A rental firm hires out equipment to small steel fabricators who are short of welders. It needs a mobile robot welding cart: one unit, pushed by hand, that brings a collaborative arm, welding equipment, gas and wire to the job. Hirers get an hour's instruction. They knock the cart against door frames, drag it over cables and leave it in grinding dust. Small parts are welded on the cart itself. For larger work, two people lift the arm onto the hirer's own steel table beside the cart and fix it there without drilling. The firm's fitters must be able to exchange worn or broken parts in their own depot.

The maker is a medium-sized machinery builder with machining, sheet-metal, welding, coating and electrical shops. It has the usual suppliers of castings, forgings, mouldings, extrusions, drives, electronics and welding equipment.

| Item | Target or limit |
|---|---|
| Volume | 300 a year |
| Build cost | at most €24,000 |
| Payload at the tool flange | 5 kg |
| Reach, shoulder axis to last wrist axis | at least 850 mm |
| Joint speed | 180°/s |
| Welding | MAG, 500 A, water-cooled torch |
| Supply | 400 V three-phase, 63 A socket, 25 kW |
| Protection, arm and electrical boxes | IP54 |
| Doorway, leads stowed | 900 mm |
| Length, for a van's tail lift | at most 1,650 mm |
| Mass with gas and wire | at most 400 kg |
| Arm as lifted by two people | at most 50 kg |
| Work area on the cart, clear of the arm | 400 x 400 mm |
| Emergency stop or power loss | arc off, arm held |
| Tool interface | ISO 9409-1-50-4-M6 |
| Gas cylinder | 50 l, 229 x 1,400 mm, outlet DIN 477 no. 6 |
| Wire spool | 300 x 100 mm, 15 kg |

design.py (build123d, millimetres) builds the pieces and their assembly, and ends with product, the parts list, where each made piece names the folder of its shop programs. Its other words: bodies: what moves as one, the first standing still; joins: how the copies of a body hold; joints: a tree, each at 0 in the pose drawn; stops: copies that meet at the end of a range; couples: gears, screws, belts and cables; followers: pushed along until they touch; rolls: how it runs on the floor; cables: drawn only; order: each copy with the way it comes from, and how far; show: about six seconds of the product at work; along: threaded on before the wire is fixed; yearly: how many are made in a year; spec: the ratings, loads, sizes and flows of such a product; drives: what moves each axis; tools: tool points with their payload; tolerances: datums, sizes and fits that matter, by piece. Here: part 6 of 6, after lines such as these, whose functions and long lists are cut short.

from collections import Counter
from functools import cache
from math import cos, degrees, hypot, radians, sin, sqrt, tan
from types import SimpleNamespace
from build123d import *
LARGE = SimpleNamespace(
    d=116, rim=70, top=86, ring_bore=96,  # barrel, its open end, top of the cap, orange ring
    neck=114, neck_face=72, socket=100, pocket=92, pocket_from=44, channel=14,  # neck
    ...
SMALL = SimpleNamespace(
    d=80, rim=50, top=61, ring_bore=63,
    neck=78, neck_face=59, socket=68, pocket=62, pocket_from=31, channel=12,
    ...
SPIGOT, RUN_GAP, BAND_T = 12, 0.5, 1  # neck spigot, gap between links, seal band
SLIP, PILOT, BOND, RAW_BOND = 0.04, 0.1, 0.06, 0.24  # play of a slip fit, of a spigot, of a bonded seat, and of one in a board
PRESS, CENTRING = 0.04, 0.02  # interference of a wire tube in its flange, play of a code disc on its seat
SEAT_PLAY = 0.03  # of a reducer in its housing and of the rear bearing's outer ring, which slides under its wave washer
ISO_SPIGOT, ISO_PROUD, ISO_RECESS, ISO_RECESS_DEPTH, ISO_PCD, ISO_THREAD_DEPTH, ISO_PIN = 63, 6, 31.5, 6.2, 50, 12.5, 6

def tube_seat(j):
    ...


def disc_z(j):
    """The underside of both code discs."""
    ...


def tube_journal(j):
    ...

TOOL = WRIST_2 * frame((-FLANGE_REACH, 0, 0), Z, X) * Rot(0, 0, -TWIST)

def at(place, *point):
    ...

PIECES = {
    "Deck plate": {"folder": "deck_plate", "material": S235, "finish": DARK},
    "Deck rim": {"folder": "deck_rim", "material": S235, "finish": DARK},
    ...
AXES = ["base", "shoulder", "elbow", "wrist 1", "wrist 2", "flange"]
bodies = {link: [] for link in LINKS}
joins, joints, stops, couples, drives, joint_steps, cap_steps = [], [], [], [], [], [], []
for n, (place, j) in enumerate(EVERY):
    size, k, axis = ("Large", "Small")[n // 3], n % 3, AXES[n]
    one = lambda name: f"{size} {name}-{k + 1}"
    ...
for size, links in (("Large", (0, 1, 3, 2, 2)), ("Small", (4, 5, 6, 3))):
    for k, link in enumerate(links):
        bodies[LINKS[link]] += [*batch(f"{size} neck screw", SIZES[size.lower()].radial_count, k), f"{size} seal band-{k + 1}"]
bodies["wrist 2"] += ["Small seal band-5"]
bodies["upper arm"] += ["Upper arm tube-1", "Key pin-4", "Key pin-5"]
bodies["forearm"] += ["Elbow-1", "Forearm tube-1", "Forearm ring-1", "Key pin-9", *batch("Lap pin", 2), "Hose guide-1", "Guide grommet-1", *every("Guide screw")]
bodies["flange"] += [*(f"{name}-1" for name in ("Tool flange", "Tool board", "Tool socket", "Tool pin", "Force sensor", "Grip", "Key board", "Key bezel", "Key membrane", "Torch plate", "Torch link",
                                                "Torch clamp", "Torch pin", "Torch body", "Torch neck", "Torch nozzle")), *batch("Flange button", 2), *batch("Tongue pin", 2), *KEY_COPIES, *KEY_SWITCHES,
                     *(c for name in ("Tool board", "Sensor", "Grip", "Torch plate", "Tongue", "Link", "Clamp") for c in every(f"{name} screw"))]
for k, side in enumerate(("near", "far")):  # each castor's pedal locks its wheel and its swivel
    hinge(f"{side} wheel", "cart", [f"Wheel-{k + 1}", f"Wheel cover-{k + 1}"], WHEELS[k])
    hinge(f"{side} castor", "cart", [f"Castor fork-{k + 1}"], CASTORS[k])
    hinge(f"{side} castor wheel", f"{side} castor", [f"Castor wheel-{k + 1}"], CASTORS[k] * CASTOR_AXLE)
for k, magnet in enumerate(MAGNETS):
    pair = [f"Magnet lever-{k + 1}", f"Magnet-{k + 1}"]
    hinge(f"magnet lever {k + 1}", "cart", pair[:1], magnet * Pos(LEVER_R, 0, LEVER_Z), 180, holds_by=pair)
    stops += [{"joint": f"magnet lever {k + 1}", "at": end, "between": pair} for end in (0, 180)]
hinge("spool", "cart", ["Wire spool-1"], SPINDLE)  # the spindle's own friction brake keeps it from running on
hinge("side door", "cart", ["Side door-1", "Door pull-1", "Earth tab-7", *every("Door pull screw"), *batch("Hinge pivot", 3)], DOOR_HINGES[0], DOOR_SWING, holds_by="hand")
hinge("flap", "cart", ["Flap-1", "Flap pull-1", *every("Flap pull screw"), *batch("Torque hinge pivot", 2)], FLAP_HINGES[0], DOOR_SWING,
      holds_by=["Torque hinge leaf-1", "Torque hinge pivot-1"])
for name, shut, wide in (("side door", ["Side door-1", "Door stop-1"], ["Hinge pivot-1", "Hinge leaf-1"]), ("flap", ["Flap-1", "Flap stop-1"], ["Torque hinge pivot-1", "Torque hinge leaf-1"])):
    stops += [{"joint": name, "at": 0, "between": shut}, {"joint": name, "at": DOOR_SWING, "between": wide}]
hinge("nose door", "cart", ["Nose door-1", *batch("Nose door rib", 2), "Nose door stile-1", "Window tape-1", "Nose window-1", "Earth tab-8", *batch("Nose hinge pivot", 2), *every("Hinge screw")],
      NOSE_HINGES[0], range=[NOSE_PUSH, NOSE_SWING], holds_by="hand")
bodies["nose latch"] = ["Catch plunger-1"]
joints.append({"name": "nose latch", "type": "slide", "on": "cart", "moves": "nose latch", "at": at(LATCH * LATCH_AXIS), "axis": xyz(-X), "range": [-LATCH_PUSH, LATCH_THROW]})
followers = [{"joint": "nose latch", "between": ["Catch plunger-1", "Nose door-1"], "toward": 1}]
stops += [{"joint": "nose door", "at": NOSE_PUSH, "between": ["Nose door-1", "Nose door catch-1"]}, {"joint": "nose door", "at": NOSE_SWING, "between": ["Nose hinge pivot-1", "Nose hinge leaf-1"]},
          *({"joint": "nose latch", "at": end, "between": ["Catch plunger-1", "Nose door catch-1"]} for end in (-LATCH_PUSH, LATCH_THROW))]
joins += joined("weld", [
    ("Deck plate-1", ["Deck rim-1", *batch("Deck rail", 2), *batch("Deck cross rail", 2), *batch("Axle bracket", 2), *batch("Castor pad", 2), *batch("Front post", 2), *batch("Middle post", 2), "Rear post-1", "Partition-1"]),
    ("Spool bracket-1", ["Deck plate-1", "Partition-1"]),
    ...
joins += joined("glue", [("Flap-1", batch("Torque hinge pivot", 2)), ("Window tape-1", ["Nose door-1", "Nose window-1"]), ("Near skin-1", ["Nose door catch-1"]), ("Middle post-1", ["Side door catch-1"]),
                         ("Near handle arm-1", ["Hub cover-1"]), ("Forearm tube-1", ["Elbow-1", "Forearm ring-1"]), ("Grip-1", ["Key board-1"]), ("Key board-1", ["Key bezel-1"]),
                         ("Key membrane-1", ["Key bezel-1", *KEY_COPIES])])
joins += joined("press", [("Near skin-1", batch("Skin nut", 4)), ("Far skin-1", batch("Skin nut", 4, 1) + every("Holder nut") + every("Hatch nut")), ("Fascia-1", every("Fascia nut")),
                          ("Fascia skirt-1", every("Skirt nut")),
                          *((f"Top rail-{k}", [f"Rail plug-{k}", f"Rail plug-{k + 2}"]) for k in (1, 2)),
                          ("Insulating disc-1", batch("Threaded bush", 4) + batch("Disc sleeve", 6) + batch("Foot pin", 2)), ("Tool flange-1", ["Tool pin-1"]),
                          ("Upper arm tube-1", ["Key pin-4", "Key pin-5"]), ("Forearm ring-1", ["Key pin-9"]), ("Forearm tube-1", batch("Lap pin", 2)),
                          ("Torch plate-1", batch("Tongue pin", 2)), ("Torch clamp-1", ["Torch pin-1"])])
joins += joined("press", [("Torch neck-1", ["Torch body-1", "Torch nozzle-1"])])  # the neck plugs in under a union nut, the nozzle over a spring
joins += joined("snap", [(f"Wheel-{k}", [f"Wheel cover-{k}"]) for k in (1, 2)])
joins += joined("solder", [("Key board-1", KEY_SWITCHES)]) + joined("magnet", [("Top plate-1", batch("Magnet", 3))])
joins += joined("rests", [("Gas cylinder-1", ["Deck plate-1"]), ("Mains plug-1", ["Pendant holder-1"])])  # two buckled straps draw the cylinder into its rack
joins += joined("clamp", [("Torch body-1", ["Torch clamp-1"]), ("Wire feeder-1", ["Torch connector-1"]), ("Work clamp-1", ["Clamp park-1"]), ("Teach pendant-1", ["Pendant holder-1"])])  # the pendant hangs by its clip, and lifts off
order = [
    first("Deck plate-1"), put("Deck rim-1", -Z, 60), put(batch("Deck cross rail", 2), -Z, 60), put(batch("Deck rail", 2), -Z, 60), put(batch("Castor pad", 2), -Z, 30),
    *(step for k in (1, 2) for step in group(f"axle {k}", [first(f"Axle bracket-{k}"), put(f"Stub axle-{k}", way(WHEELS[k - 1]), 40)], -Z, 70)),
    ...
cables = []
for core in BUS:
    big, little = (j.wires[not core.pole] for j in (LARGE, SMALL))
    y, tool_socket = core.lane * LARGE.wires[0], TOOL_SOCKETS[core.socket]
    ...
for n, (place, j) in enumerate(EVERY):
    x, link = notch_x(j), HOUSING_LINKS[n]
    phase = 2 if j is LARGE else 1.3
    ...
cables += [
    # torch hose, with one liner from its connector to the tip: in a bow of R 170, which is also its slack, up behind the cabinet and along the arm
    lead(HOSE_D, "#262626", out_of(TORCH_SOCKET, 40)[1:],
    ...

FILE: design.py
# J1 to J6, seconds, arc on: the torch comes down to the table, runs three seams round a box, and lifts away.
WELD_PROGRAM = [((-2, -16, 40, 18, 8, 77), 1.2, False), ((-7, 1, 25, 19, 8, 74), 0.8, True), ((-20, 11, 11, 8, -2, 16), 0.5, True), ((-32, 9, 13, 8, -1, 18), 0.6, True),
                ((-44, 11, 11, 8, -1, 20), 0.6, True), ((-60, 2, 23, 14, -11, -36), 0.5, True), ((-71, -15, 38, 12, -11, -33), 0.8, True), ((-53, -11, 12, -12, -7, -100), 1.2, False)]

# The code disc's seat runs true to the tube's press seat, and that to the flange's pilot; what run-out is left is mapped against the motor's encoder when the joint is mastered.
# The tongue's pin holes are reamed through both pieces.
tolerances = {"together": [["Torch plate", "Torch link"]],
              "Tool flange": {"datums": [[0, ISO_PCD / 2, 0], [0, ISO_SPIGOT / 2, ISO_PROUD / 2]], "features": [{"at": [ISO_PCD / 2, 0, ISO_PIN / 2], "size": "H7", "position": 0.03}]}}
for size, j, flanges in (("Large", LARGE, ["Large"]), ("Small", SMALL, ["Small", "Long"])):
    middle, gear_seat, sliding = j.out - SPIGOT / 2, (j.gear_body + SEAT_PLAY) / 2, [-SEAT_PLAY / 2, SEAT_PLAY / 2]  # the seats keep 0.015 to 0.045 of play
    tolerances[f"{size} housing"] = {"datums": [[-j.gear_body / 2 - 2, 0, j.seat], [-gear_seat, 0, j.seat + 5]], "features": [{"at": [-gear_seat, 0, j.seat + 5], "size": sliding}]}
    tolerances[f"{size} end plate"] = {"datums": [[0, j.chamber / 2 - 2, j.plate_at], [0, (j.chamber - PILOT) / 2, j.plate_at + 3]],
                                       "features": [{"at": [0, (j.bearing[1] + SEAT_PLAY) / 2, j.plate_top - 4], "size": sliding, "position": 0.03}]}
    tolerances[f"{size} wire tube"] = {"datums": [[j.tube[0] / 2 + 1.5, 0, j.out - SPIGOT], [(tube_seat(j) + PRESS) / 2, 0, middle]],
                                       "features": [{"at": [tube_journal(j) / 2, 0, disc_z(j) + 3], "size": "h6", "position": 0.04}]}
    tolerances.update({f"{flange} output flange": {"datums": [[0, j.gear_out / 2 - 2, j.out], [0, (j.gear_out + SLIP / 2) / 2, j.out + 1]],
                                                   "features": [{"at": [0, 0, middle], "size": "H7", "position": 0.03}]} for flange in flanges})

product = {
    "name": "Mobile cobot welding cart", "yearly": 300, "pieces": PIECES, "bodies": bodies, "joins": joins, "joints": joints, "stops": stops, "followers": followers, "couples": couples, "drives": drives,
    "tools": [{"on": "Tool flange-1", "at": at(TOOL), "payload_kg": 5}],  # sensor, grip, bracket and torch are 2.5 kg of these 5
    "rolls": {"along": [1, 0, 0], "wheels": [["near wheel", "Wheel-1"], ["far wheel", "Wheel-2"], ["near castor wheel", "Castor wheel-1"], ["far castor wheel", "Castor wheel-2"]]},
    "cables": cables, "order": order, "tolerances": tolerances,
    "show": [{"move": dict(zip(AXES, pose)), "seconds": seconds, **({"steady": True} if welding else {})} for pose, seconds, welding in WELD_PROGRAM],
    "spec": {"grams": 360000, "volts": 400, "watts": 25000, "ip": 54}}
